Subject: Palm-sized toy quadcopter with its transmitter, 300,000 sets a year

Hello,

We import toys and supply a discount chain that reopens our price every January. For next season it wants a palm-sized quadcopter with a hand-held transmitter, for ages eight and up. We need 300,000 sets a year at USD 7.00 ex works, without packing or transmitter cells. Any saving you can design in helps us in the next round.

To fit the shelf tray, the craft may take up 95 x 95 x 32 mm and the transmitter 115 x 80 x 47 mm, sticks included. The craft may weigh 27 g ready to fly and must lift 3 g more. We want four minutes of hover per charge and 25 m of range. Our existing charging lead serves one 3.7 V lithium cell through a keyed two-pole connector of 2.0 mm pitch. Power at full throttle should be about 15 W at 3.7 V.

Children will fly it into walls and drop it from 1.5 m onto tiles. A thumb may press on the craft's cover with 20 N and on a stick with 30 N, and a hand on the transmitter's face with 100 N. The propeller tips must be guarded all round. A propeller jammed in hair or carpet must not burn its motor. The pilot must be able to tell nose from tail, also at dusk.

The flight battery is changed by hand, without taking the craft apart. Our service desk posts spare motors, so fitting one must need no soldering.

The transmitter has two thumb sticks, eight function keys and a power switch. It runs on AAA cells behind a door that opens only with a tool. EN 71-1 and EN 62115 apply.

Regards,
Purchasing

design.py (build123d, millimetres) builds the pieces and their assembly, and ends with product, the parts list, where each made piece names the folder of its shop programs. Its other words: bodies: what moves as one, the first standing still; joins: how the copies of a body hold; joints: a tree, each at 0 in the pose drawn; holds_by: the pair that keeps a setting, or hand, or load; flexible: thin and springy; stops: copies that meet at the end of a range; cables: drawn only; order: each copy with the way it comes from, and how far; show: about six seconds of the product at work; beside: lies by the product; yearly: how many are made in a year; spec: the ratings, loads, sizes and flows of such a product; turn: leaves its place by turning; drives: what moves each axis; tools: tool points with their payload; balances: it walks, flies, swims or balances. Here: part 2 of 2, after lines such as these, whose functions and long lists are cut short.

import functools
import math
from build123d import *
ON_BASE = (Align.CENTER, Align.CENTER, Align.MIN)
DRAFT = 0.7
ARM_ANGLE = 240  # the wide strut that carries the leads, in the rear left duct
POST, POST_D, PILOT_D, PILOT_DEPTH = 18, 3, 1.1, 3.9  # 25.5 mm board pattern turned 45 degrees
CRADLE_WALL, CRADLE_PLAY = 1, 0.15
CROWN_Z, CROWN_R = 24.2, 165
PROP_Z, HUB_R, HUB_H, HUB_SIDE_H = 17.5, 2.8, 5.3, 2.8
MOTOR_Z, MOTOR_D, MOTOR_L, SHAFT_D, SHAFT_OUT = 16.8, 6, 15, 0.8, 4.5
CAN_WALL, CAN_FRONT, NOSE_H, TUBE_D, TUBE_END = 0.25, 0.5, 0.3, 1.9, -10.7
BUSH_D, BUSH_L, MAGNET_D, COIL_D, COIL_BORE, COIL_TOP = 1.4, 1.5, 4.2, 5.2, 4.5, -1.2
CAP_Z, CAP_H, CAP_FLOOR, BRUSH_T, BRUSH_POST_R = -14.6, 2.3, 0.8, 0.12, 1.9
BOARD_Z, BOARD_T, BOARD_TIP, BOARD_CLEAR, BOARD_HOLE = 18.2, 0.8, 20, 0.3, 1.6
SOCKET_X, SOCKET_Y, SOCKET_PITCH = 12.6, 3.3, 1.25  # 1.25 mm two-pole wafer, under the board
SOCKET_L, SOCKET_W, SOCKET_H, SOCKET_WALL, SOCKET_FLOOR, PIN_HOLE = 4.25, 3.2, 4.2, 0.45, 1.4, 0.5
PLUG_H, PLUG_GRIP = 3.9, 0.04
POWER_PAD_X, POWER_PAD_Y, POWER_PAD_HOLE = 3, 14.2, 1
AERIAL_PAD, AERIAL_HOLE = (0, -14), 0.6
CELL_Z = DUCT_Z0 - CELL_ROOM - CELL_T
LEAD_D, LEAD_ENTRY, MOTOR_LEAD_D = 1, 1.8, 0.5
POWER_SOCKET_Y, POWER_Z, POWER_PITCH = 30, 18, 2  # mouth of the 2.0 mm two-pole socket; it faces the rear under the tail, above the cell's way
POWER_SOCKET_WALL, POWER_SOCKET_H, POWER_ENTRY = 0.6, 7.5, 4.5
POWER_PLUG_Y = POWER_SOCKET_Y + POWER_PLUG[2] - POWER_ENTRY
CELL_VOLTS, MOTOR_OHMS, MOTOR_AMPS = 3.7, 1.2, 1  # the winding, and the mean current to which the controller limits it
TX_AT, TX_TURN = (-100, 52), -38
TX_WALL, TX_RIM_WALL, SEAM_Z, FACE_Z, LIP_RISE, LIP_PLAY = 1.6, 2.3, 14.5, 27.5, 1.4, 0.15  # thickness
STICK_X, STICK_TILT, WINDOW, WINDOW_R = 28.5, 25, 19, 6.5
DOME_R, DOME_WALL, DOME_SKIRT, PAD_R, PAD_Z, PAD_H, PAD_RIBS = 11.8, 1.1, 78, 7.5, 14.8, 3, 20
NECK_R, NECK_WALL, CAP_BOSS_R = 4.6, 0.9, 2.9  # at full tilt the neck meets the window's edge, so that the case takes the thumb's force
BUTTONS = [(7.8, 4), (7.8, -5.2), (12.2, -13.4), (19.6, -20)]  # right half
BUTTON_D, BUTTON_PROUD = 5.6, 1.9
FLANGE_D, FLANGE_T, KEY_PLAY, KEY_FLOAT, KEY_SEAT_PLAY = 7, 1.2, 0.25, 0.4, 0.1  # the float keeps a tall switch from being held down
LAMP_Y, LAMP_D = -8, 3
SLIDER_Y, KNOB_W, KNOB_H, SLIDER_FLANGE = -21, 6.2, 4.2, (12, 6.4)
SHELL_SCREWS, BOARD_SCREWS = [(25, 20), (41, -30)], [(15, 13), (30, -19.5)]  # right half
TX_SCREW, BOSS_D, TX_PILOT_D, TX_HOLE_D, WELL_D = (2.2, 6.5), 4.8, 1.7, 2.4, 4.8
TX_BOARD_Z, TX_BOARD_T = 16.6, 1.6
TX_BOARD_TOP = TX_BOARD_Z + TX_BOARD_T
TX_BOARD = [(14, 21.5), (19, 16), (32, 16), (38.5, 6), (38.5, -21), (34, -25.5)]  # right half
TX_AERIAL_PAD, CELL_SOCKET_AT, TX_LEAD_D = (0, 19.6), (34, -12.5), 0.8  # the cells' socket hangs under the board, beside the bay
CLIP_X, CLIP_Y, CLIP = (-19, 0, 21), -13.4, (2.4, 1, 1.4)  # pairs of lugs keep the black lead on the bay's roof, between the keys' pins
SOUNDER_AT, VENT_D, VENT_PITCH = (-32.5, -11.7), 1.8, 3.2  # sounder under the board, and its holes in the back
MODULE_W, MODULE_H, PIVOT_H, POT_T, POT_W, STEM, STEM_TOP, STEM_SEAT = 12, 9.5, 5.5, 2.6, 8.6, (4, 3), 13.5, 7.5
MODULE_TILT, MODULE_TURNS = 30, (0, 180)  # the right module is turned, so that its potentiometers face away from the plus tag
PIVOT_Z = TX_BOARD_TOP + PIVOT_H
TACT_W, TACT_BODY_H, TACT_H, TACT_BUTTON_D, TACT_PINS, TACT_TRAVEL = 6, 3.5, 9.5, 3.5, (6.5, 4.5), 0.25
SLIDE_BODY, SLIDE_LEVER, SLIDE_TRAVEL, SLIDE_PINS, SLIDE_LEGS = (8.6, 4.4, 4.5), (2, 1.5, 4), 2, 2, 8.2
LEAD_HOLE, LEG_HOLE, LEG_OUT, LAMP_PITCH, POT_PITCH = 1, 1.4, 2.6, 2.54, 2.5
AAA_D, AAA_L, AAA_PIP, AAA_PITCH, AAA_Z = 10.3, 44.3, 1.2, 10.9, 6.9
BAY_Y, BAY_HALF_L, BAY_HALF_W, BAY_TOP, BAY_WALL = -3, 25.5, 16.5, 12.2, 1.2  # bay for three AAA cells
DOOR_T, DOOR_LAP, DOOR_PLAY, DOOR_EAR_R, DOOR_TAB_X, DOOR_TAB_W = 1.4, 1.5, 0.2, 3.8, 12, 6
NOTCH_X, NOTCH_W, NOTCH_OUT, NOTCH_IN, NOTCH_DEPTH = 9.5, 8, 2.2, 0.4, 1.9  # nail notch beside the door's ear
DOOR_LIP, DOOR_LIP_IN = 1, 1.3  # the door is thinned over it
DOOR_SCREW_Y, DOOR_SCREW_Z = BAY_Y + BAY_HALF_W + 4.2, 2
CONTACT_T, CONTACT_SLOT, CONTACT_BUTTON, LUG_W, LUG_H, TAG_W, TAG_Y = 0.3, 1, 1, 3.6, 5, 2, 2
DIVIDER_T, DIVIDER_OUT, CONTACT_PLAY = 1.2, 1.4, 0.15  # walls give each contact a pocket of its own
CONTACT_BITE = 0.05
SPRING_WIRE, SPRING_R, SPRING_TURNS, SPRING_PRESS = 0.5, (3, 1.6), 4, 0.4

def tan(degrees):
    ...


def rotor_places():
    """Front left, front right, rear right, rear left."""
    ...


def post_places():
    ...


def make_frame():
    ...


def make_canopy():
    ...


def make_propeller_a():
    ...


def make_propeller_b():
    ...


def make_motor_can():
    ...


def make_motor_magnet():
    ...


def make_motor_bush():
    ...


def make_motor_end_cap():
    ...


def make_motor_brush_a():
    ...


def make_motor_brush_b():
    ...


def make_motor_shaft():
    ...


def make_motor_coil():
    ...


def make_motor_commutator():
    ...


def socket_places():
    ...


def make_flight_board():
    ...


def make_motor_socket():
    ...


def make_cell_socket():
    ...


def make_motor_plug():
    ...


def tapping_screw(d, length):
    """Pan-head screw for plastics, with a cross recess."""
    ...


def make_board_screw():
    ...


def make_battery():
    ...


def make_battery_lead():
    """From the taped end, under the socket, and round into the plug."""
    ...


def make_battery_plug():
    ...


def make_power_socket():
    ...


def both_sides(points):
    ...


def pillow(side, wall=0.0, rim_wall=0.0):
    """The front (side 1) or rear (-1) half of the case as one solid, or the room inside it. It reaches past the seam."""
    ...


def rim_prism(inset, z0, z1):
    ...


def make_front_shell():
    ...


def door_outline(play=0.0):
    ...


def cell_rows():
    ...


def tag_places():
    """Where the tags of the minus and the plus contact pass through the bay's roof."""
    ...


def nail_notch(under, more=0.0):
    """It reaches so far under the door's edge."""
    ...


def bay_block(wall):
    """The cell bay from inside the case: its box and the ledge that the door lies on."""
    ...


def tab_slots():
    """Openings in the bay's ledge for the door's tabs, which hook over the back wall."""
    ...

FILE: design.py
def screw_towers(wall):
    """The hollow towers in which the case screws lie."""
    with BuildPart() as towers:
        with Locations(*[(x, y, 0.8) for x, y in both_sides(SHELL_SCREWS)]):
            Cone(WELL_D / 2 + wall + (SEAM_Z - 0.8) * tan(DRAFT), WELL_D / 2 + wall, SEAM_Z - 0.8 - (BAY_WALL - wall), align=ON_BASE)
    return towers.part


@functools.cache
def make_rear_shell():
    with BuildPart() as bay:
        with BuildSketch(Plane.XY.offset(BAY_TOP)):
            with Locations((0, BAY_Y)):
                Rectangle(2 * BAY_HALF_L, 2 * BAY_HALF_W)
        extrude(amount=-BAY_TOP, taper=-DRAFT)
        with BuildSketch(Plane.XY.offset(BAY_TOP)):  # lugs that hold the contacts, and ribs between the cells
            with Locations((0, BAY_Y)):
                with GridLocations(2 * (BAY_HALF_L - CONTACT_SLOT - 0.5), AAA_PITCH, 2, 4):
                    Rectangle(1, LUG_W)
        extrude(amount=-LUG_H, taper=0.5, mode=Mode.SUBTRACT)
        with BuildSketch(Plane.XY.offset(BAY_TOP)):  # the walls of the contacts' pockets
            for end in (1, -1):
                with Locations((end * BAY_HALF_L, BAY_Y + end * AAA_PITCH / 2)):
                    Rectangle(2 * DIVIDER_OUT, DIVIDER_T)
                with Locations((end * BAY_HALF_L, BAY_Y)), GridLocations(0, 3 * AAA_PITCH, 1, 2):
                    Rectangle(2 * DIVIDER_OUT, DIVIDER_T)
        extrude(amount=DOOR_T - BAY_TOP, taper=0.5, mode=Mode.SUBTRACT)
        with BuildSketch(Plane.XY.offset(BAY_TOP)):
            with Locations((0, BAY_Y)):
                with GridLocations(0, AAA_PITCH, 1, 2):
                    Rectangle(BAY_HALF_L, 1.1)
        extrude(amount=-2.8, mode=Mode.SUBTRACT)
    with BuildPart() as shell:
        add(pillow(-1))
        add(pillow(-1, TX_WALL, TX_RIM_WALL), mode=Mode.SUBTRACT)
        with BuildPart(mode=Mode.SUBTRACT):  # leaves the lip that enters the front shell
            with Locations((0, 0, SEAM_Z)):
                Box(140, 140, 2 * LIP_RISE, align=ON_BASE)
            add(rim_prism(TX_RIM_WALL / 2 + LIP_PLAY, SEAM_Z, SEAM_Z + 2 * LIP_RISE), mode=Mode.SUBTRACT)
        add(bay_block(BAY_WALL))
        add(screw_towers(BAY_WALL))
        with Locations((0, DOOR_SCREW_Y, DOOR_T)):
            Cone(BOSS_D / 2 + 0.1, BOSS_D / 2 - 0.05, DOOR_SCREW_Z + TX_SCREW[1], align=ON_BASE)
        with BuildSketch(Plane.XY.offset(DOOR_T)):  # ties that boss to the bay
            with Locations((0, DOOR_SCREW_Y - BOSS_D / 2)):
                Rectangle(BOSS_D - 0.8, BOSS_D - 1.6)
        extrude(amount=DOOR_SCREW_Z + TX_SCREW[1], taper=DRAFT)
        add(bay.part, mode=Mode.SUBTRACT)
        extrude(door_outline(DOOR_PLAY), amount=DOOR_T, mode=Mode.SUBTRACT)
        extrude(nail_notch(NOTCH_IN), amount=NOTCH_DEPTH, mode=Mode.SUBTRACT)
        with Locations(*[(x, CLIP_Y, BAY_TOP + BAY_WALL) for x in CLIP_X]), GridLocations(0, TX_LEAD_D + CLIP[1], 1, 2):
            Box(*CLIP, align=ON_BASE)
        add(tab_slots(), mode=Mode.SUBTRACT)
        with Locations((0, DOOR_SCREW_Y, 0)):
            Cylinder(DOOR_EAR_R - 0.8 + DOOR_PLAY, DOOR_SCREW_Z + 1.2, align=ON_BASE, mode=Mode.SUBTRACT)
            Cone(TX_PILOT_D / 2 + 0.06, TX_PILOT_D / 2 - 0.08, DOOR_SCREW_Z + TX_SCREW[1] + DOOR_T, align=ON_BASE, mode=Mode.SUBTRACT)
        with Locations(*both_sides(SHELL_SCREWS)):
            Cone(WELL_D / 2 + (SEAM_Z - TX_WALL) * tan(DRAFT), WELL_D / 2, SEAM_Z - TX_WALL, align=ON_BASE, mode=Mode.SUBTRACT)
            Cylinder(TX_HOLE_D / 2, SEAM_Z, align=ON_BASE, mode=Mode.SUBTRACT)
        with Locations(*[(x, y, BAY_TOP - 1) for x, y in tag_places()]):
            Box(CONTACT_SLOT, TAG_W + 0.6, BAY_WALL + 2, align=ON_BASE, mode=Mode.SUBTRACT)
        with Locations(SOUNDER_AT), GridLocations(VENT_PITCH, VENT_PITCH, 2, 3):
            Cylinder(VENT_D / 2, 2 * TX_WALL, align=ON_BASE, mode=Mode.SUBTRACT)
    return shell.part


def make_battery_door():
    edge = BAY_Y - BAY_HALF_W - DOOR_LAP
    with BuildPart() as door:
        extrude(door_outline(), amount=DOOR_T)
        with BuildSketch(Plane.YZ.offset(DOOR_TAB_X)):
            Polygon((edge, 0.5), (edge + 1.2, 0.5), (edge + 1.2, TX_WALL + 1.3), (edge - 2, TX_WALL + 1.3), (edge - 2, TX_WALL + 0.4), (edge - 1.4, TX_WALL + 0.15), (edge, TX_WALL + 0.15), align=None)
        tab = extrude(amount=DOOR_TAB_W / 2, both=True)
        mirror(tab, about=Plane.YZ)
        extrude(Pos(0, 0, DOOR_LIP) * nail_notch(DOOR_LIP_IN), amount=DOOR_T, mode=Mode.SUBTRACT)
        with Locations((0, DOOR_SCREW_Y, 0)):  # the screw's head lies sunk, so that the case lies flat
            Cylinder(DOOR_EAR_R - 0.8, DOOR_SCREW_Z + 1.2, align=ON_BASE)
            Cylinder(WELL_D / 2 - 0.2, DOOR_SCREW_Z, align=ON_BASE, mode=Mode.SUBTRACT)
            Hole(TX_HOLE_D / 2)
    return door.part


def make_case_screw():
    return tapping_screw(*TX_SCREW)


def make_stick_cap():
    """Ball-shaped skirt, neck and ribbed thumb pad, about the stick's pivot."""
    on_ball = lambda r, degrees: (r * math.sin(math.radians(degrees)), r * math.cos(math.radians(degrees)))
    inner = DOME_R - DOME_WALL
    top = PAD_Z + PAD_H
    with BuildPart() as cap:
        with BuildSketch(Plane.XZ):
            with BuildLine():
                root = CAP_BOSS_R + (inner - STEM_SEAT) * tan(DRAFT)
                neck_out, neck_in = (NECK_R, math.sqrt(DOME_R**2 - NECK_R**2)), (root, math.sqrt(inner**2 - root**2))
                hem = on_ball(DOME_R, DOME_SKIRT)
                hem_in = (math.sqrt(inner**2 - hem[1] ** 2), hem[1])
                Polyline((0, top - 0.8), (0, STEM_SEAT), (CAP_BOSS_R, STEM_SEAT), neck_in)
                ThreePointArc(neck_in, on_ball(inner, 45), hem_in)
                Line(hem_in, hem)
                ThreePointArc(hem, on_ball(DOME_R, 45), neck_out)
                Polyline(neck_out, (NECK_R, PAD_Z - 0.3), (PAD_R, PAD_Z), (PAD_R, PAD_Z + 0.8))
                ThreePointArc((PAD_R, PAD_Z + 0.8), (PAD_R - 1.1, top - 0.6), (PAD_R - 3.2, top))
                ThreePointArc((PAD_R - 3.2, top), (2.7, top - 0.55), (1, top - 0.8))
                Line((1, top - 0.8), (0, top - 0.8))
            make_face()
        revolve(axis=Axis.Z)
        with BuildSketch(Plane.XY.offset(inner - 1)):  # the neck is cored, but for a rib behind each place that meets the window
            Circle(NECK_R - NECK_WALL)
            Circle(root + 0.02, mode=Mode.SUBTRACT)
            with PolarLocations(0, 2, 0, 180):
                Rectangle(2 * NECK_R, DOME_WALL, mode=Mode.SUBTRACT)
        extrude(amount=PAD_Z - inner + 1, taper=DRAFT, mode=Mode.SUBTRACT)
        with BuildPart(mode=Mode.PRIVATE) as flute:
            with BuildSketch(Plane.XZ):
                Polygon((PAD_R - 3, top), (PAD_R - 1.4, top - 1), (PAD_R - 0.3, PAD_Z + 1), (PAD_R + 1, PAD_Z + 1), (PAD_R + 1, top + 1), (PAD_R - 3, top + 1), align=None)
            extrude(amount=0.35, both=True)
        with PolarLocations(0, PAD_RIBS):
            add(flute.part, mode=Mode.SUBTRACT)
        with BuildSketch(Plane.XY.offset(STEM_SEAT)):  # press seat for the module's 4 x 3 stem; the skirt keeps the cap captive under the mound
            add(stem_section(0.04))
        extrude(amount=STEM_TOP - STEM_SEAT, mode=Mode.SUBTRACT)
        with Locations((0, 0, STEM_TOP)):  # cored under the pad
            Cone(1.2, 1.1, top - 2.2 - STEM_TOP, align=ON_BASE, mode=Mode.SUBTRACT)
    return cap.part


def stem_section(under=0.0):
    with BuildSketch() as section:
        Circle((STEM[0] - under) / 2)
        Rectangle(STEM[0], STEM[1] - under, mode=Mode.INTERSECT)
    return section.sketch


def module_pins(turn=0):
    """The pins of a stick module's two potentiometers, then its four legs."""
    out = MODULE_W / 2 + POT_T / 2
    pots = [(k * POT_PITCH, out) for k in (-1, 0, 1)] + [(-out, k * POT_PITCH) for k in (-1, 0, 1)]
    legs = [(x * (MODULE_W / 2 - 0.7), y * (MODULE_W / 2 - 0.7)) for x in (-1, 1) for y in (-1, 1)]
    return [[tuple(Vector(pin).rotate(Axis.Z, turn))[:2] for pin in pins] for pins in (pots, legs)]


def make_stick_housing():
    reach = MODULE_H - PIVOT_H
    with BuildPart() as housing:  # about the pivot
        with Locations((0, 0, -PIVOT_H)):
            Box(MODULE_W, MODULE_W, MODULE_H, align=ON_BASE)
        with Locations((0, 0, 1.2 - PIVOT_H)):
            Box(MODULE_W - 1, MODULE_W - 1, MODULE_H - 1.6, align=ON_BASE, mode=Mode.SUBTRACT)
        with Locations((0, 0, reach)):  # the module's own gate, which the stem never reaches in the case
            Box(*[2 * reach * tan(MODULE_TILT) + size / math.cos(math.radians(MODULE_TILT)) for size in STEM], 1, mode=Mode.SUBTRACT)
        for plane in (Plane.XZ.offset(-MODULE_W / 2 - POT_T), Plane.YZ.offset(-MODULE_W / 2 - POT_T)):
            with BuildSketch(plane):
                Circle(POT_W / 2 - 0.3)
                with Locations((0, -PIVOT_H / 2)):
                    Rectangle(POT_W - 0.6, PIVOT_H)
            extrude(amount=POT_T)
        with BuildSketch(Plane.YZ):
            Circle(1.04)
        extrude(amount=MODULE_W / 2 + 0.1, both=True, mode=Mode.SUBTRACT)
        with Locations(*[(x, y, -PIVOT_H - LEG_OUT) for pins in module_pins() for x, y in pins]):
            Box(0.6, 0.6, LEG_OUT, align=ON_BASE)
    return housing.part


def make_stick_yoke():
    with BuildPart() as yoke:
        Box(MODULE_W - 1.2, STEM[1] + 3.2, 3)
        Box(MODULE_W - 3.2, STEM[1] + 0.2, 3, mode=Mode.SUBTRACT)
        with Locations(*[Location((side * (MODULE_W / 2 - 0.4), 0, 0), (0, 90, 0)) for side in (1, -1)]):
            Cylinder(1, 0.8)
        Cylinder(0.84, MODULE_W, rotation=(90, 0, 0), mode=Mode.SUBTRACT)
    return yoke.part


def make_stick_stem():
    with BuildPart() as stem:
        extrude(Pos(0, 0, -2.5) * stem_section(), amount=STEM_TOP + 2.5)
        Cylinder(0.8, STEM[1] + 3.2, rotation=(90, 0, 0))
    return stem.part


def make_button():
    """From the underside of its flange."""
    height = TX_WALL + BUTTON_PROUD + FLANGE_T + KEY_FLOAT
    seat = TX_BOARD_TOP + TACT_H - (FACE_Z + BUTTON_PROUD - height)
    with BuildPart() as button:
        with BuildSketch(Plane.XZ):
            with BuildLine():
                r, bore = BUTTON_D / 2, TACT_BUTTON_D / 2 + KEY_SEAT_PLAY  # it sits on the switch's 3.5 mm plunger, captive by its flange
                Polyline((0, height - 0.5), (0, seat), (bore, seat), (bore, 0.3), (bore + 0.3, 0), (FLANGE_D / 2, 0), (FLANGE_D / 2, FLANGE_T), (r, FLANGE_T), (r - 0.05, height - 0.7))
                RadiusArc((r - 0.05, height - 0.7), (r - 0.75, height), -0.7)
                Line((r - 0.75, height), (r - 1.1, height))
                RadiusArc((r - 1.1, height), (0.4, height - 0.5), 3)
                Line((0.4, height - 0.5), (0, height - 0.5))
            make_face()
        revolve(axis=Axis.Z)
    return button.part


def make_slider():
    """From the underside of its flange."""
    height = TX_WALL + BUTTON_PROUD + FLANGE_T + KEY_FLOAT
    seat = TX_BOARD_TOP + SLIDE_BODY[2] + SLIDE_LEVER[2] - (FACE_Z + BUTTON_PROUD - height)
    with BuildPart() as slider:
        with BuildSketch():
            RectangleRounded(*SLIDER_FLANGE, 0.8)
        extrude(amount=FLANGE_T)
        with BuildSketch(Plane.XY.offset(FLANGE_T)):
            RectangleRounded(KNOB_W, KNOB_H, 0.5)
        extrude(amount=height - FLANGE_T, taper=1)
        with Locations(Location((0, 0, height + 0.25), (90, 0, 0))), GridLocations(1.4, 0, 3, 1):  # grip grooves
            Cylinder(0.55, 2 * KNOB_H, mode=Mode.SUBTRACT)
        Box(SLIDE_LEVER[0] + 2 * KEY_SEAT_PLAY, SLIDE_LEVER[1] + 2 * KEY_SEAT_PLAY, seat, align=ON_BASE, mode=Mode.SUBTRACT)  # it sits on the switch's lever, captive by its flange
    return slider.part


def make_tact_switch():
    with BuildPart() as body:
        Box(TACT_W, TACT_W, TACT_BODY_H, align=ON_BASE)
        with Locations((0, 0, TACT_BODY_H)):
            with GridLocations(0.76 * TACT_W, 0.76 * TACT_W, 2, 2):
                Cylinder(0.4, 0.4)
            Cylinder(TACT_BUTTON_D / 2 + 0.05, 2 * (1.5 + TACT_TRAVEL), mode=Mode.SUBTRACT)
        with Locations((0, 0, -LEG_OUT)), GridLocations(*TACT_PINS, 2, 2):
            Box(0.6, 0.6, LEG_OUT + 1.3, align=ON_BASE)
    return body.part


def make_tact_plunger():
    with BuildPart() as plunger:
        with Locations((0, 0, TACT_BODY_H - 1.5)):
            Cylinder(TACT_BUTTON_D / 2, TACT_H - TACT_BODY_H + 1.5, align=ON_BASE)
        chamfer(plunger.edges().group_by(Axis.Z)[-1], 0.15)
    return plunger.part


def make_slide_switch():
    with BuildPart() as body:
        Box(*SLIDE_BODY, align=ON_BASE)
        with Locations((0, 0, SLIDE_BODY[2])):
            Box(SLIDE_LEVER[0] + SLIDE_TRAVEL, SLIDE_LEVER[1] + 0.1, 4, mode=Mode.SUBTRACT)
        with Locations((0, 0, -LEG_OUT)):
            with GridLocations(SLIDE_PINS, 0, 3, 1):
                Box(0.6, 0.4, LEG_OUT, align=ON_BASE)
            with GridLocations(SLIDE_LEGS, 0, 2, 1):
                Box(0.3, 1.1, LEG_OUT, align=ON_BASE)
    return body.part


def make_slide_lever():
    with BuildPart() as lever:
        with Locations((0, 0, SLIDE_BODY[2] - 1.95)):
            Box(*SLIDE_LEVER[:2], SLIDE_LEVER[2] + 1.95, align=ON_BASE)
    return lever.part


def make_indicator():
    flange = FACE_Z + 0.5 - 5.2 - TX_BOARD_TOP
    with BuildPart() as lamp:  # 3 mm lamp, standing on its legs
        with Locations((0, 0, flange)):
            Cylinder(LAMP_D / 2 + 0.4, 1, align=ON_BASE)
            Cylinder(LAMP_D / 2, 5.2, align=ON_BASE)
        fillet(lamp.edges().group_by(Axis.Z)[-1], LAMP_D / 2 - 0.1)
        with Locations((0, 0, -LEG_OUT)), GridLocations(LAMP_PITCH, 0, 2, 1):
            Box(0.5, 0.5, flange + LEG_OUT, align=ON_BASE)
    return lamp.part


def transmitter_board_outline():
    with BuildSketch() as outline:
        Polygon(*TX_BOARD[::-1], *[(-x, y) for x, y in TX_BOARD], align=None)
    return outline.sketch


def make_transmitter_board():
    with BuildPart() as board:
        extrude(transmitter_board_outline(), amount=TX_BOARD_T)
        with BuildSketch():
            with Locations(*both_sides(BOARD_SCREWS)):
                Circle(TX_HOLE_D / 2)
            with Locations(*both_sides(BUTTONS)), GridLocations(*TACT_PINS, 2, 2):
                Circle(LEAD_HOLE / 2)
            for x, turn in zip((-STICK_X, STICK_X), MODULE_TURNS):
                pots, legs = module_pins(turn)
                with Locations((x, 0)), Locations(*pots, *legs):
                    Circle(LEAD_HOLE / 2)
            with Locations((0, SLIDER_Y)):
                with GridLocations(SLIDE_PINS, 0, 3, 1):
                    Circle(LEAD_HOLE / 2)
                with GridLocations(SLIDE_LEGS, 0, 2, 1):
                    Circle(LEG_HOLE / 2)
            with Locations((0, LAMP_Y)), GridLocations(LAMP_PITCH, 0, 2, 1):
                Circle(LEAD_HOLE / 2)
            with Locations(TX_AERIAL_PAD):
                Circle(LEAD_HOLE / 2)
            with Locations(CELL_SOCKET_AT), GridLocations(0, SOCKET_PITCH, 1, 2):
                Circle(PIN_HOLE / 2)
        extrude(amount=TX_BOARD_T, mode=Mode.SUBTRACT)
    return board.part


def make_aaa_cell():
    with BuildPart() as cell:  # IEC LR03
        Cylinder(AAA_D / 2, AAA_L - AAA_PIP, align=ON_BASE)
        chamfer(cell.edges().filter_by(GeomType.CIRCLE), 0.4)
        Cylinder(1.85, AAA_L, align=ON_BASE)
    return cell.part


def conical_spring(length):
    rise, (foot, tip) = length - SPRING_WIRE / 2, SPRING_R
    with BuildPart() as spring:
        with BuildLine() as coil:
            steps = 12 * SPRING_TURNS
            Spline(*[Vector(foot + (tip - foot) * k / steps, 0, rise * k / steps).rotate(Axis.Z, 30 * k) for k in range(steps + 1)])
        with BuildSketch(Plane(coil.line @ 0, z_dir=coil.line % 0)):
            Circle(SPRING_WIRE / 2)
        sweep(is_frenet=True)
    return spring.part


def contact(poles, tag_y=0):
    """A bought cell contact, its back on x = 0: a button for each "+", a conical spring for each "-". A single one has a solder tag at tag_y."""
    width = len(poles) * AAA_PITCH - DIVIDER_T - 2 * CONTACT_PLAY
    spring = 2 * BAY_HALF_L - AAA_L - 2 * CONTACT_T - CONTACT_BUTTON
    high = BAY_TOP - AAA_Z
    with BuildPart() as plate:
        Box(CONTACT_T, width, 2 * high, align=(Align.MIN, Align.CENTER, Align.CENTER))
        with GridLocations(0, width - CONTACT_T, 1, 2):  # turned-up edges wedge behind the lugs
            Box(CONTACT_SLOT + 0.04, CONTACT_T, 2 * high - 1, align=(Align.MIN, Align.CENTER, Align.CENTER))
        with BuildSketch(Plane.YZ.offset(CONTACT_T)):  # a tooth at each end of these edges
            with GridLocations(width - CONTACT_T, 2 * high - 2.4, 2, 2):
                RegularPolygon(CONTACT_T / 2 + CONTACT_PLAY + CONTACT_BITE, 4)
        extrude(amount=CONTACT_SLOT / 2)
        for k, pole in enumerate(poles):
            with Locations(Location((CONTACT_T, (k - (len(poles) - 1) / 2) * AAA_PITCH, 0), (0, 90, 0))):
                if pole == "+":
                    Cone(2.4, 1.6, CONTACT_BUTTON, align=ON_BASE)
                else:
                    add(conical_spring(spring + SPRING_PRESS))
        if len(poles) == 1:
            with Locations((0.2, tag_y, high - 0.5)):
                Box(CONTACT_T, TAG_W, BAY_WALL + 2.3, align=(Align.MIN, Align.CENTER, Align.MIN))
    return plate.part


def make_bridge_contact():
    return contact("+-")


def make_plus_contact():
    return contact("+", -TAG_Y)


def make_minus_contact():
    return contact("-", TAG_Y)


# ==================================================================== Assembly
ROTORS = ["front left", "front right", "rear right", "rear left"]
TX = Location((*TX_AT, 0), (0, 0, TX_TURN))
KEY_Z = FACE_Z - TX_WALL - KEY_FLOAT - FLANGE_T
STICKS = [(-STICK_X, 0, PIVOT_Z), (STICK_X, 0, PIVOT_Z)]


def on_tx(x, y, z):
    """A point of the transmitter, as it lies beside the craft."""
    return list((TX * Pos(x, y, z)).position)


def way_tx(x, y, z):
    return list(Vector(x, y, z).rotate(Axis.Z, TX_TURN))


def motor_leads(x, y):
    """A twisted pair from the end cap, out of the foot, between the cheeks and under the wide strut to its plug."""
    sx, sy = math.copysign(1, x), math.copysign(1, y)
    out = Vector(sx * math.cos(math.radians(ARM_ANGLE)), sy * math.sin(math.radians(ARM_ANGLE)))
    side = Vector(-sx * out.Y * sy, sy * out.X * sx)
    at = lambda r, z: Vector(x, y, z) + out * r
    cap, plug = MOTOR_Z + CAP_Z, Vector(sx * SOCKET_X, sy * SOCKET_Y, BOARD_Z - SOCKET_FLOOR - PLUG_H)
    run = Spline(at(5, 7), at(7.5, 11), at(12, 12), at(17, 10.9), tangents=((0, 0, 1), out - Vector(0, 0, 0.3)))
    leads = []
    for pole in (1, -1):
        apart = side * pole * 0.6 * MOTOR_LEAD_D
        way = [(at(1, cap) + apart, (0, 0, -1)), (at(2.8, cap - 1.8) + apart, out), (at(4.6, cap) + apart, (0, 0, 1))]
        for k in range(9):
            turn, ahead = k * math.pi / 4, run % (k / 8)
            way.append((run @ (k / 8) + apart * math.cos(turn) + ahead.cross(apart) * math.sin(turn), None))
        hole = plug + Vector(0, math.copysign(SOCKET_PITCH / 2, apart.Y))
        way += [(hole - out * 2.5 - Vector(0, 0, 2.5), out), (hole, (0, 0, 1))]
        leads.append([["frame", list(p), *([list(d)] if d else [])] for p, d in way])
    return leads


def power_lead(side):
    """From the socket over the saddle, beside the rear post, to its pad."""
    under, ahead = BOARD_Z - LEAD_D / 2, [0, -1, 0]
    return [["frame", [side * POWER_PITCH / 2, POWER_SOCKET_Y - POWER_SOCKET_H, POWER_Z], ahead],
            ["frame", [side * (POST_D / 2 + 0.8 * LEAD_D), POST, under]], ["frame", [side * POWER_PAD_X, POWER_PAD_Y, under], ahead]]


def cell_leads():
    """Black and red, from the tags to the plug. Each has 50 mm beyond the bay, which lie in the right grip: the open halves are plugged side by side."""
    (minus, plus), (x, y) = tag_places(), CELL_SOCKET_AT
    roof, plug = BAY_TOP + BAY_WALL + TX_LEAD_D / 2, TX_BOARD_Z - SOCKET_FLOOR - PLUG_H
    black = [(*minus, roof + 0.5), (CLIP_X[0] - 2.5, CLIP_Y, roof), *[(clip, CLIP_Y, roof) for clip in CLIP_X], (BAY_HALF_L - 2, CLIP_Y, roof), (BAY_HALF_L + 1.5, CLIP_Y, roof + 0.1),
             (30, -15, 11), (31, -20, 6.5), (36, -24, 4), (42, -20, 3.5), (42, -11, 3.5), (37, -7.5, 4.5), (x, y + SOCKET_PITCH / 2, plug - 2.5), (x, y + SOCKET_PITCH / 2, plug)]
    red = [(*plus, roof + 0.5), (30, 9, 13), (33, 4, 8), (37, -3, 6.5), (40.5, -11, 6), (39.5, -18, 5.5), (35, -17.5, 5.5), (x, y - SOCKET_PITCH / 2, plug - 2.5), (x, y - SOCKET_PITCH / 2, plug)]
    return tx_cable(*black), tx_cable(*red)


def tx_cable(*points):
    return [["frame", on_tx(*p)] for p in points]


def copies(name, numbers):
    return [f"{name}-{n}" for n in numbers]


def motor_part(part, n):
    """That copy of rotor n's motor. The odd rotors have motor and propeller A, the even ones B."""
    return f"{part} {'BA'[n % 2]}-{(n + 1) // 2}"


def stator(n):
    first = n if n < 3 else n + 2
    pairs = [motor_part(part, k) for part in ("Motor bush", "Motor brush") for k in (first, first + 2)]
    return [motor_part(part, n) for part in ("Motor can", "Motor magnet", "Motor end cap")] + pairs


def armature(n):
    return [motor_part(part, n) for part in ("Motor shaft", "Motor coil", "Motor commutator")]


if __name__ == "__main__":
    motors = [Location((x, y, MOTOR_Z)) for x, y in rotor_places()]
    motors_a, motors_b = motors[0::2], motors[1::2]
    hubs = [Location((x, y, PROP_Z)) for x, y in rotor_places()]
    sockets = [Location((x, y, BOARD_Z), (0, 0, 0 if y > 0 else 180)) for x, y in socket_places()]  # plus lies on the same side of each key
    keys = [TX * Pos(x, y) for x, y in both_sides(BUTTONS)]
    pivots = [TX * Location(p, (0, 0, turn)) for p, turn in zip(STICKS, MODULE_TURNS)]
    cell_socket = TX * Pos(*CELL_SOCKET_AT, TX_BOARD_Z)
    rows = cell_rows()
    cell_end = BAY_HALF_L - CONTACT_T - CONTACT_BUTTON - AAA_L
    can, magnet, bush, end_cap = make_motor_can(), make_motor_magnet(), make_motor_bush(), make_motor_end_cap()
    brush_a, brush_b = make_motor_brush_a(), make_motor_brush_b()
    shaft, coil, commutator = make_motor_shaft(), make_motor_coil(), make_motor_commutator()
    propeller_a, propeller_b, board_screw, case_screw = make_propeller_a(), make_propeller_b(), make_board_screw(), make_case_screw()
    socket, plug, lead, aaa, bridge = make_motor_socket(), make_motor_plug(), make_battery_lead(), make_aaa_cell(), make_bridge_contact()
    housing, yoke, stem, stick_cap = make_stick_housing(), make_stick_yoke(), make_stick_stem(), make_stick_cap()
    tact, plunger, button = make_tact_switch(), make_tact_plunger(), make_button()
    assembly = Compound(children=[
        Location() * make_frame(),  # Frame-1
        Location() * make_canopy(),  # Canopy-1
        *[place * propeller_a for place in hubs[0::2]],  # Propeller A
        *[place * propeller_b for place in hubs[1::2]],  # Propeller B
        *[place * can for place in motors_a],  # Motor can A
        *[place * magnet for place in motors_a],  # Motor magnet A
        *[place * Pos(0, 0, z) * bush for place in motors_a for z in (NOSE_H - BUSH_L, TUBE_END)],  # Motor bush A
        *[place * end_cap for place in motors_a],  # Motor end cap A
        *[place * Rot(0, 0, turn) * brush_a for place in motors_a for turn in (0, 180)],  # Motor brush A
        *[place * shaft for place in motors_a],  # Motor shaft A
        *[place * coil for place in motors_a],  # Motor coil A
        *[place * commutator for place in motors_a],  # Motor commutator A
        *[place * can for place in motors_b],  # Motor can B
        *[place * magnet for place in motors_b],  # Motor magnet B
        *[place * Pos(0, 0, z) * bush for place in motors_b for z in (NOSE_H - BUSH_L, TUBE_END)],  # Motor bush B
        *[place * end_cap for place in motors_b],  # Motor end cap B
        *[place * Rot(0, 0, turn) * brush_b for place in motors_b for turn in (0, 180)],  # Motor brush B
        *[place * shaft for place in motors_b],  # Motor shaft B
        *[place * coil for place in motors_b],  # Motor coil B
        *[place * commutator for place in motors_b],  # Motor commutator B
        Location((0, 0, BOARD_Z)) * make_flight_board(),  # Flight board-1
        *[Location((x, y, BOARD_Z + BOARD_T)) * board_screw for x, y in post_places()],  # Board screw
        *[place * socket for place in sockets],  # Motor socket
        *[place * plug for place in sockets],  # Motor plug
        Location((0, 0, CELL_Z)) * make_battery(),  # Battery-1
        Location((POWER_PITCH / 2, 0, 0)) * lead,  # Battery red lead-1
        Location((-POWER_PITCH / 2, 0, 0)) * lead,  # Battery black lead-1
        Location((0, POWER_PLUG_Y, POWER_Z), (90, 0, 0)) * make_battery_plug(),  # Battery plug-1
        Location((0, POWER_SOCKET_Y, POWER_Z), (90, 0, 0)) * make_power_socket(),  # Power socket-1
        TX * make_rear_shell(),  # Rear shell-1
        TX * make_front_shell(),  # Front shell-1
        TX * make_battery_door(),  # Battery door-1
        TX * Pos(0, 0, TX_BOARD_Z) * make_transmitter_board(),  # Transmitter board-1
        pivots[0] * housing,  # Left stick housing-1
        pivots[0] * yoke,  # Left stick yoke-1
        pivots[0] * stem,  # Left stick stem-1
        pivots[1] * housing,  # Right stick housing-1
        pivots[1] * yoke,  # Right stick yoke-1
        pivots[1] * stem,  # Right stick stem-1
        *[place * stick_cap for place in pivots],  # Stick cap
        *[place * Pos(0, 0, TX_BOARD_TOP) * tact for place in keys],  # Tactile switch
        *[place * Pos(0, 0, TX_BOARD_TOP) * plunger for place in keys],  # Tactile plunger
        *[place * Pos(0, 0, KEY_Z) * button for place in keys],  # Button
        TX * Pos(0, SLIDER_Y, TX_BOARD_TOP) * make_slide_switch(),  # Slide switch-1
        TX * Pos(-SLIDE_TRAVEL / 2, SLIDER_Y, TX_BOARD_TOP) * make_slide_lever(),  # Slide lever-1
        TX * Pos(-SLIDE_TRAVEL / 2, SLIDER_Y, KEY_Z) * make_slider(),  # Slider-1
        TX * Pos(0, LAMP_Y, TX_BOARD_TOP) * make_indicator(),  # Indicator-1
        cell_socket * make_cell_socket(),  # Cell socket-1
        cell_socket * plug,  # Cell plug-1
        *[TX * Location((x, y, TX_BOARD_Z), (180, 0, 0)) * case_screw for x, y in both_sides(BOARD_SCREWS)],  # Case screw
        *[TX * Location((x, y, SEAM_Z - TX_WALL), (180, 0, 0)) * case_screw for x, y in both_sides(SHELL_SCREWS)],  # Case screw
        TX * Location((0, DOOR_SCREW_Y, DOOR_SCREW_Z), (180, 0, 0)) * case_screw,  # Case screw
        *[TX * Location((way * cell_end, y, AAA_Z), (0, way * 90, 0)) * aaa for y, way in zip(rows, (1, -1, 1))],  # AAA cell
        TX * Location((BAY_HALF_L, (rows[0] + rows[1]) / 2, AAA_Z), (0, 180, 0)) * bridge,  # Bridge contact-1
        TX * Location((-BAY_HALF_L, (rows[1] + rows[2]) / 2, AAA_Z)) * bridge,  # Bridge contact-2
        TX * Location((-BAY_HALF_L, rows[0], AAA_Z)) * make_minus_contact(),  # Minus contact-1
        TX * Location((BAY_HALF_L, rows[2], AAA_Z), (0, 0, 180)) * make_plus_contact(),  # Plus contact-1
    ])

FOUR, EIGHT, UP, DOWN = range(1, 5), range(1, 9), [0, 0, 1], [0, 0, -1]
PROPELLERS = [motor_part("Propeller", n) for n in FOUR]
SPIN = [-1, 1, -1, 1]  # A turns clockwise seen from above, B anticlockwise
STICK_AXES = [("throttle", "yaw"), ("pitch", "roll")]
BLUE, BLACK, ORANGE = "#1f7fff plastic", "#222224 plastic", "#ff4d1c plastic"
LEAD_COLOURS = {-1: ("red", "blue"), 1: ("white", "black")}  # plus first
MOTORS = {hand: f"coreless motor 6 x 15, shaft 0.8, 3.7 V, 1 A, 50000 rpm without load, {way} seen from the shaft, {' and '.join(LEAD_COLOURS[spin])} leads"
          for hand, way, spin in (("A", "clockwise (CW)", -1), ("B", "anticlockwise (CCW)", 1))}

MOTOR_PARTS = {
    "Motor can": {"material": "steel, nickel plated", "finish": "nickel", "grams": 0.68},
    "Motor magnet": {"material": "neodymium magnet", "finish": "dark grey paint", "grams": 0.68},
    "Motor bush": {"material": "sintered bronze", "finish": "bronze", "grams": 0.01},
    "Motor end cap": {"material": "PBT", "finish": "white plastic", "grams": 0.05},
    "Motor brush": {"material": "silver alloy spring strip", "finish": "steel", "grams": 0.0015},
    "Motor shaft": {"material": "stainless steel, hardened", "finish": "steel", "grams": 0.07},
    "Motor coil": {"material": "enamelled copper", "finish": "copper", "grams": 0.24},
    "Motor commutator": {"material": "resin with silver alloy segments", "finish": "brass", "grams": 0.03},
}
BATTERY = "lithium polymer pouch cell 751726, 3.7 V, 150 mAh, 30C, with protection, lead and 2.0 mm plug"
MODULES = {"Left": "two-axis thumb stick module 12 mm, 2 x 10k potentiometer, one axis with a friction brake, one spring centred",
           "Right": "two-axis thumb stick module 12 mm, 2 x 10k potentiometer, spring centred"}
TACT = "board push key 6 mm square, plunger 3.5 x 9.5, 12 V 50 mA, 1.6 N"
SLIDE = "board power switch, sliding, with detent, 2 mm throw, 12 V 0.3 A"


def turns(*counts):
    return {f"{name} rotor": 360 * count * way for name, count, way in zip(ROTORS, counts, SPIN)}


product = {
    "name": "Mini ducted toy quadcopter with transmitter",
    "yearly": 300000,
    "pieces": {
        "Frame": {"folder": "frame", "material": "PP", "finish": BLACK},
        "Canopy": {"folder": "canopy", "material": "ABS", "finish": BLUE},
        "Propeller A": {"folder": "propeller_a", "material": "PA6", "finish": BLUE},
        "Propeller B": {"folder": "propeller_b", "material": "PA6", "finish": BLUE},
        "Flight board": {"folder": "flight_board", "material": "FR4", "finish": "green"},
        **{f"{name} {hand}": {"bought": motor, **part} for hand, motor in MOTORS.items() for name, part in MOTOR_PARTS.items()},
        "Motor socket": {"bought": "wafer socket 1.25 mm, 2 poles, keyed, 1 A", "material": "nylon, tinned brass", "finish": "white plastic", "grams": 0.05},
        "Motor plug": {"bought": "crimp plug 1.25 mm, 2 poles, keyed, 1 A", "material": "nylon, tinned bronze", "finish": "white plastic", "grams": 0.04},
        "Board screw": {"bought": "TAPPING 1.4x4"},
        "Battery": {"bought": BATTERY, "material": "foil pouch, lithium polymer", "finish": "silver foil", "grams": 4.6},
        "Battery red lead": {"bought": BATTERY, "material": "copper wire, silicone", "finish": "red plastic", "grams": 0.06, "flexible": True},
        "Battery black lead": {"bought": BATTERY, "material": "copper wire, silicone", "finish": "black plastic", "grams": 0.06, "flexible": True},
        "Battery plug": {"bought": BATTERY, "material": "nylon, tinned bronze", "finish": "white plastic", "grams": 0.15},  # leads and plug are sold with the cell, whose name they bear
        "Power socket": {"bought": "battery lead socket 2.0 mm, 2 poles, keyed, solid pins, 4.5 A", "material": "nylon, tinned brass", "finish": "white plastic", "grams": 0.2},
        "Front shell": {"folder": "front_shell", "material": "ABS", "finish": BLACK},
        "Rear shell": {"folder": "rear_shell", "material": "ABS", "finish": BLACK},
        "Battery door": {"folder": "battery_door", "material": "ABS", "finish": BLACK},
        "Stick cap": {"folder": "stick_cap", "material": "ABS", "finish": ORANGE},
        "Button": {"folder": "button", "material": "ABS", "finish": ORANGE},
        "Slider": {"folder": "slider", "material": "ABS", "finish": ORANGE},
        "Transmitter board": {"folder": "transmitter_board", "material": "FR4", "finish": "green"},
        **{f"{hand} stick housing": {"bought": module, "material": "zinc steel, nylon", "finish": "zinc steel", "grams": 2.2} for hand, module in MODULES.items()},
        **{f"{hand} stick yoke": {"bought": module, "material": "acetal", "finish": "white plastic", "grams": 0.15} for hand, module in MODULES.items()},
        **{f"{hand} stick stem": {"bought": module, "material": "acetal", "finish": "black plastic", "grams": 0.3} for hand, module in MODULES.items()},
        "Tactile switch": {"bought": TACT, "material": "pa6", "finish": "black plastic", "grams": 0.25},
        "Tactile plunger": {"bought": TACT, "material": "pom", "finish": "grey plastic", "grams": 0.09},
        "Slide switch": {"bought": SLIDE, "material": "zinc steel", "finish": "zinc steel", "grams": 0.37},
        "Slide lever": {"bought": SLIDE, "material": "pom", "finish": "black plastic", "grams": 0.04},
        "Indicator": {"bought": "red light-emitting diode 3 mm, 2 V, 5 mA", "material": "epoxy", "finish": "#8a1420 plastic", "grams": 0.12},
        "Cell socket": {"bought": "wafer socket 1.25 mm, 2 poles, keyed, 1 A, for a 1.6 mm board", "material": "nylon, tinned brass", "finish": "white plastic", "grams": 0.05},
        "Cell plug": {"bought": "crimp plug 1.25 mm, 2 poles, keyed, 1 A, for 0.8 mm leads", "material": "nylon, tinned bronze", "finish": "white plastic", "grams": 0.04},
        "Case screw": {"bought": "TAPPING 2.2x6.5"},
        "AAA cell": {"bought": "CELL AAA", "grams": 11.3},
        "Bridge contact": {"bought": "AAA battery contact, double, button and conical spring", "material": "spring steel, nickel plated", "finish": "nickel", "grams": 0.65, "flexible": True},
        "Minus contact": {"bought": "AAA battery contact, conical spring, with solder tag", "material": "spring steel, nickel plated", "finish": "nickel", "grams": 0.4, "flexible": True},
        "Plus contact": {"bought": "AAA battery contact, button, with solder tag", "material": "spring steel, nickel plated", "finish": "nickel", "grams": 0.3},
    },
    "bodies": {
        "frame": ["Frame-1"],
        **{f"{name} rotor": [PROPELLERS[n - 1], *armature(n)] for n, name in zip(FOUR, ROTORS)},
        **{f"{hand.lower()} yoke": [f"{hand} stick yoke-1"] for hand in MODULES},
        **{f"{hand.lower()} stick": [f"{hand} stick stem-1", f"Stick cap-{n}"] for n, hand in enumerate(MODULES, 1)},
        # buttons and slider only sit on their switches, with play
        **{f"button {n}": [f"Tactile plunger-{n}", f"Button-{n}"] for n in EIGHT},
        "slider": ["Slide lever-1", "Slider-1"],
    },
    "joins": [
        ["Canopy-1", "Frame-1", "snap"],
        ["Battery-1", "Frame-1", "snap"],
        ["Power socket-1", "Battery plug-1", "press"],  # this and the 1.25 mm plugs are connectors that part by hand
        *[[f"Battery {colour} lead-1", end, how] for colour in ("red", "black") for end, how in (("Battery-1", "solder"), ("Battery plug-1", "crimp"))],
        *[[motor_part("Motor can", n), "Frame-1", "press"] for n in FOUR],
        *[[PROPELLERS[n - 1], motor_part("Motor shaft", n), "press"] for n in FOUR],
        *[[f"Motor socket-{n}", "Flight board-1", "solder"] for n in FOUR],
        *[[f"Motor plug-{n}", f"Motor socket-{n}", "press"] for n in FOUR],
        *[[copy, "Transmitter board-1", "solder"] for copy in ("Left stick housing-1", "Right stick housing-1", *copies("Tactile switch", EIGHT), "Slide switch-1", "Indicator-1", "Cell socket-1")],
        ["Cell plug-1", "Cell socket-1", "press"],
        *[[f"Stick cap-{n}", f"{hand} stick stem-1", "press"] for n, hand in enumerate(MODULES, 1)],
        *[[copy, "Rear shell-1", "press"] for copy in ("Bridge contact-1", "Bridge contact-2", "Minus contact-1", "Plus contact-1")],
    ],
    "joints": [
        *[{"name": f"{name} rotor", "type": "hinge", "on": "frame", "moves": f"{name} rotor", "at": [x, y, MOTOR_Z], "axis": UP} for name, (x, y) in zip(ROTORS, rotor_places())],
        *[{"name": name, "type": "hinge", "on": on, "moves": moves, "at": on_tx(*pivot), "axis": way_tx(*axis), "range": [-STICK_TILT, STICK_TILT],
           "holds_by": ["Left stick yoke-1", "Left stick housing-1"] if name == "throttle" else "hand"}  # the throttle stays set, the others spring back
          for hand, pivot, names in zip(("left", "right"), STICKS, STICK_AXES)
          for name, on, moves, axis in ((names[0], "frame", f"{hand} yoke", (-1, 0, 0)), (names[1], f"{hand} yoke", f"{hand} stick", (0, 1, 0)))],
        *[{"name": f"button {n}", "type": "slide", "on": "frame", "moves": f"button {n}", "at": on_tx(x, y, FACE_Z), "axis": DOWN, "range": [0, TACT_TRAVEL], "holds_by": "hand"} for n, (x, y) in zip(EIGHT, both_sides(BUTTONS))],
        {"name": "power", "type": "slide", "on": "frame", "moves": "slider", "at": on_tx(0, SLIDER_Y, FACE_Z), "axis": way_tx(1, 0, 0), "range": [0, SLIDE_TRAVEL], "holds_by": ["Slide lever-1", "Slide switch-1"]},
    ],
    "stops": [{"joint": name, "at": end, "between": [f"Stick cap-{n}", "Front shell-1"]} for n, names in enumerate(STICK_AXES, 1) for name in names for end in (-STICK_TILT, STICK_TILT)],
    # No gearing; 0.69 mN m an ampere and 1.2 ohms. By its blades' pitch and chord a rotor hovers at 22,600 rpm, 0.27 mN m and 0.44 A (5.9 g of thrust),
    # and gives 35,000 rpm, 0.64 mN m and 14 g at the full 1 A: 56 g in all lift the craft's 23.6 g and 3 g of payload, for about five minutes.
    # The peak is that of the controller's 1 A limit; straight on the cell a blocked motor would draw 3.1 A and give 2.1 mN m.
    "drives": [{"joint": f"{name} rotor", "by": [motor_part("Motor can", n), motor_part("Motor shaft", n)], "rated": 0.0004, "peak": 0.00064, "speed": 210000, "brake": False} for n, name in zip(FOUR, ROTORS)],
    "tools": [{"on": "Frame-1", "at": [0, 0, CELL_Z - CRADLE_WALL], "payload_kg": 0.003}],
    "balances": True,
    "beside": ["Rear shell-1"],
    # Craft, 3.7 V rail: pouch cell (4.5 A) > 2.0 mm plug > red and black lead > J1; 1.8 A in hover, 4 A mean at most. Pulling the plug isolates it.
    #   The cell's own protection board cuts a short or a deep discharge; the controller reads the cell's volts by a divider.
    #   Lights, 5 mA each: two blue in front and two red behind, switched by Q5.
    #   Motors, two CW and two CCW: twisted pair > 1.25 mm plug > J2 to J5, switched on the low side by Q1 to Q4 (5 A), flyback diodes D1 to D4.
    #   Each switch has a 15 milliohm shunt, which the controller reads in every pulse. It shortens the pulses to keep each motor's mean at 1 A, also at the start
    #   and on a full cell, and staggers them. Above idle, pulses over 0.6 A for each volt of the cell for 0.2 s mean a blocked rotor (its coil is then 8 K warmer): all four stop until the throttle is shut.
    # Craft, 3.0 V rail: regulator U4, 40 mA, for controller U1, inertial sensor U2
    # Transmitter, 4.5 V rail: three AAA cells > tags > red and black lead > 1.25 mm plug > J1 > guard diode > slide switch > regulator.
    # Transmitter, 3.3 V rail, 25 mA: controller, four stick potentiometers, eight buttons, indicator, buzzer, radio with its wire aerial.
    "cables": [
        *[{"d": MOTOR_LEAD_D, "finish": f"{colour} plastic", "through": way} for (x, y), spin in zip(rotor_places(), SPIN)
          for colour, way in zip(LEAD_COLOURS[spin], motor_leads(x, y))],
        {"d": LEAD_D, "finish": "red plastic", "through": power_lead(1)},
        {"d": LEAD_D, "finish": "black plastic", "through": power_lead(-1)},
        {"d": 0.5, "finish": "white plastic", "through": [["frame", [*AERIAL_PAD, BOARD_Z + BOARD_T], UP], ["frame", [0, AERIAL_PAD[1] + 3, BOARD_Z + 3.6], [0, 1, 0.2]], ["frame", [0, 0, CROWN_Z - 0.6]], ["frame", [0, 14, CROWN_Z - 0.8]]]},
        *[{"d": TX_LEAD_D, "finish": f"{colour} plastic", "through": way} for colour, way in zip(("black", "red"), cell_leads())],
        {"d": TX_LEAD_D, "finish": "white plastic", "through": tx_cable((*TX_AERIAL_PAD, TX_BOARD_TOP), (-4, 20, PIVOT_Z - 2.5), (-13, 19, PIVOT_Z - 2), (-20, 15.8, PIVOT_Z - 2), (-28, 14.5, PIVOT_Z - 2))},
    ],
    "order": [
        {"put": ["Frame-1"]},
        *[{"put": stator(n) + armature(n), "from": UP, "travel": 25} for n in FOUR],  # each comes with its leads and plug, which go through the foot first
        {"group": "flight board", "steps": [{"put": ["Flight board-1"]}, {"put": copies("Motor socket", FOUR), "from": DOWN, "travel": 5}]},
        {"put": ["@flight board"], "from": UP, "travel": 15},
        {"put": ["Power socket-1"], "from": UP, "travel": 15},  # it comes down into its nest with the board, on its leads
        {"put": copies("Board screw", FOUR), "from": UP, "travel": 10},
        {"put": copies("Motor plug", FOUR), "from": DOWN, "travel": 18},
        {"put": PROPELLERS, "from": UP, "travel": 10},
        {"put": ["Canopy-1"], "from": UP, "travel": 15},
        {"put": ["Battery-1", "Battery red lead-1", "Battery black lead-1", "Battery plug-1"], "from": [0, 1, 0], "travel": 60},  # as at each change of the battery
        {"group": "rear", "steps": [
            {"put": ["Rear shell-1"]},
            {"put": ["Bridge contact-1", "Bridge contact-2", "Minus contact-1", "Plus contact-1"], "from": DOWN, "travel": 18}]},  # the leads are then soldered to the tags, in the open
        {"group": "controls", "steps": [
            {"put": ["Transmitter board-1"]},
            *[{"put": [f"Tactile switch-{n}", f"Tactile plunger-{n}"], "from": UP, "travel": 15} for n in EIGHT],
            {"put": ["Slide switch-1", "Slide lever-1"], "from": UP, "travel": 15},
            {"put": ["Indicator-1"], "from": UP, "travel": 15},
            {"put": ["Cell socket-1"], "from": DOWN, "travel": 5},
            *[{"put": [f"{hand} stick {part}-1" for part in ("housing", "yoke", "stem")], "from": UP, "travel": 15} for hand in MODULES],
            {"put": copies("Stick cap", (1, 2)), "from": UP, "travel": 15}]},
        {"group": "front", "steps": [
            {"put": ["Front shell-1"]},
            {"put": [*copies("Button", EIGHT), "Slider-1"], "from": DOWN, "travel": 20},  # dropped into the shell, which lies face down
            {"put": ["@controls"], "from": DOWN, "travel": 30},
            {"put": copies("Case screw", FOUR), "from": DOWN, "travel": 12},
            {"put": ["Cell plug-1"], "from": DOWN, "travel": 8}]},  # on its leads from the rear half, which lies open beside it
        {"group": "transmitter", "steps": [
            {"put": ["@rear"]},
            {"put": ["@front"], "from": UP, "travel": 15},
            {"put": copies("Case screw", range(5, 9)), "from": DOWN, "travel": 22},
            {"put": copies("AAA cell", (1, 2, 3)), "from": DOWN, "travel": 15},
            {"put": ["Battery door-1"], "turn": {"at": on_tx(0, BAY_Y - BAY_HALF_W - DOOR_LAP - DOOR_PLAY, TX_WALL), "axis": way_tx(-1, 0, 0), "angle": 20}, "path": [way_tx(0, 2.5, -1.2), [0, 0, -10]]},
            {"put": ["Case screw-9"], "from": DOWN, "travel": 12}]},
        {"put": ["@transmitter"], "from": UP, "travel": 40},
    ],
    "show": [
        {"move": {"power": SLIDE_TRAVEL}, "seconds": 0.4},
        {"light": True, "seconds": 0.3},
        {"move": {"throttle": STICK_TILT, **turns(3, 3, 3, 3)}, "seconds": 1.3, "steady": True},  # climb
        {"move": {"throttle": 5, "pitch": STICK_TILT, **turns(5, 5, 7, 7)}, "seconds": 1.1, "steady": True},  # forward: the rear pair runs faster
        {"move": {"pitch": 0, "roll": STICK_TILT, **turns(9, 7, 9, 11)}, "seconds": 1.1, "steady": True},  # to the right: the left pair
        {"move": {"roll": 0, "yaw": -STICK_TILT, **turns(13, 9, 13, 13)}, "seconds": 1.1, "steady": True},  # turn left: the clockwise pair
        {"move": {"yaw": 0, "throttle": -STICK_TILT, "button 5": TACT_TRAVEL, **turns(14, 10, 14, 14)}, "seconds": 0.9},  # land
    ],
    "spec": {
        "grams": 22 + 55 + 34,
        "volts": CELL_VOLTS,
        "watts": 15,
        "loads": [{"on": "Canopy-1", "newtons": 20, "way": DOWN}, {"joint": "pitch", "newtons": 30}, {"on": "Front shell-1", "newtons": 100, "way": DOWN}],  # a thumb, a thumb, a hand
    },
}
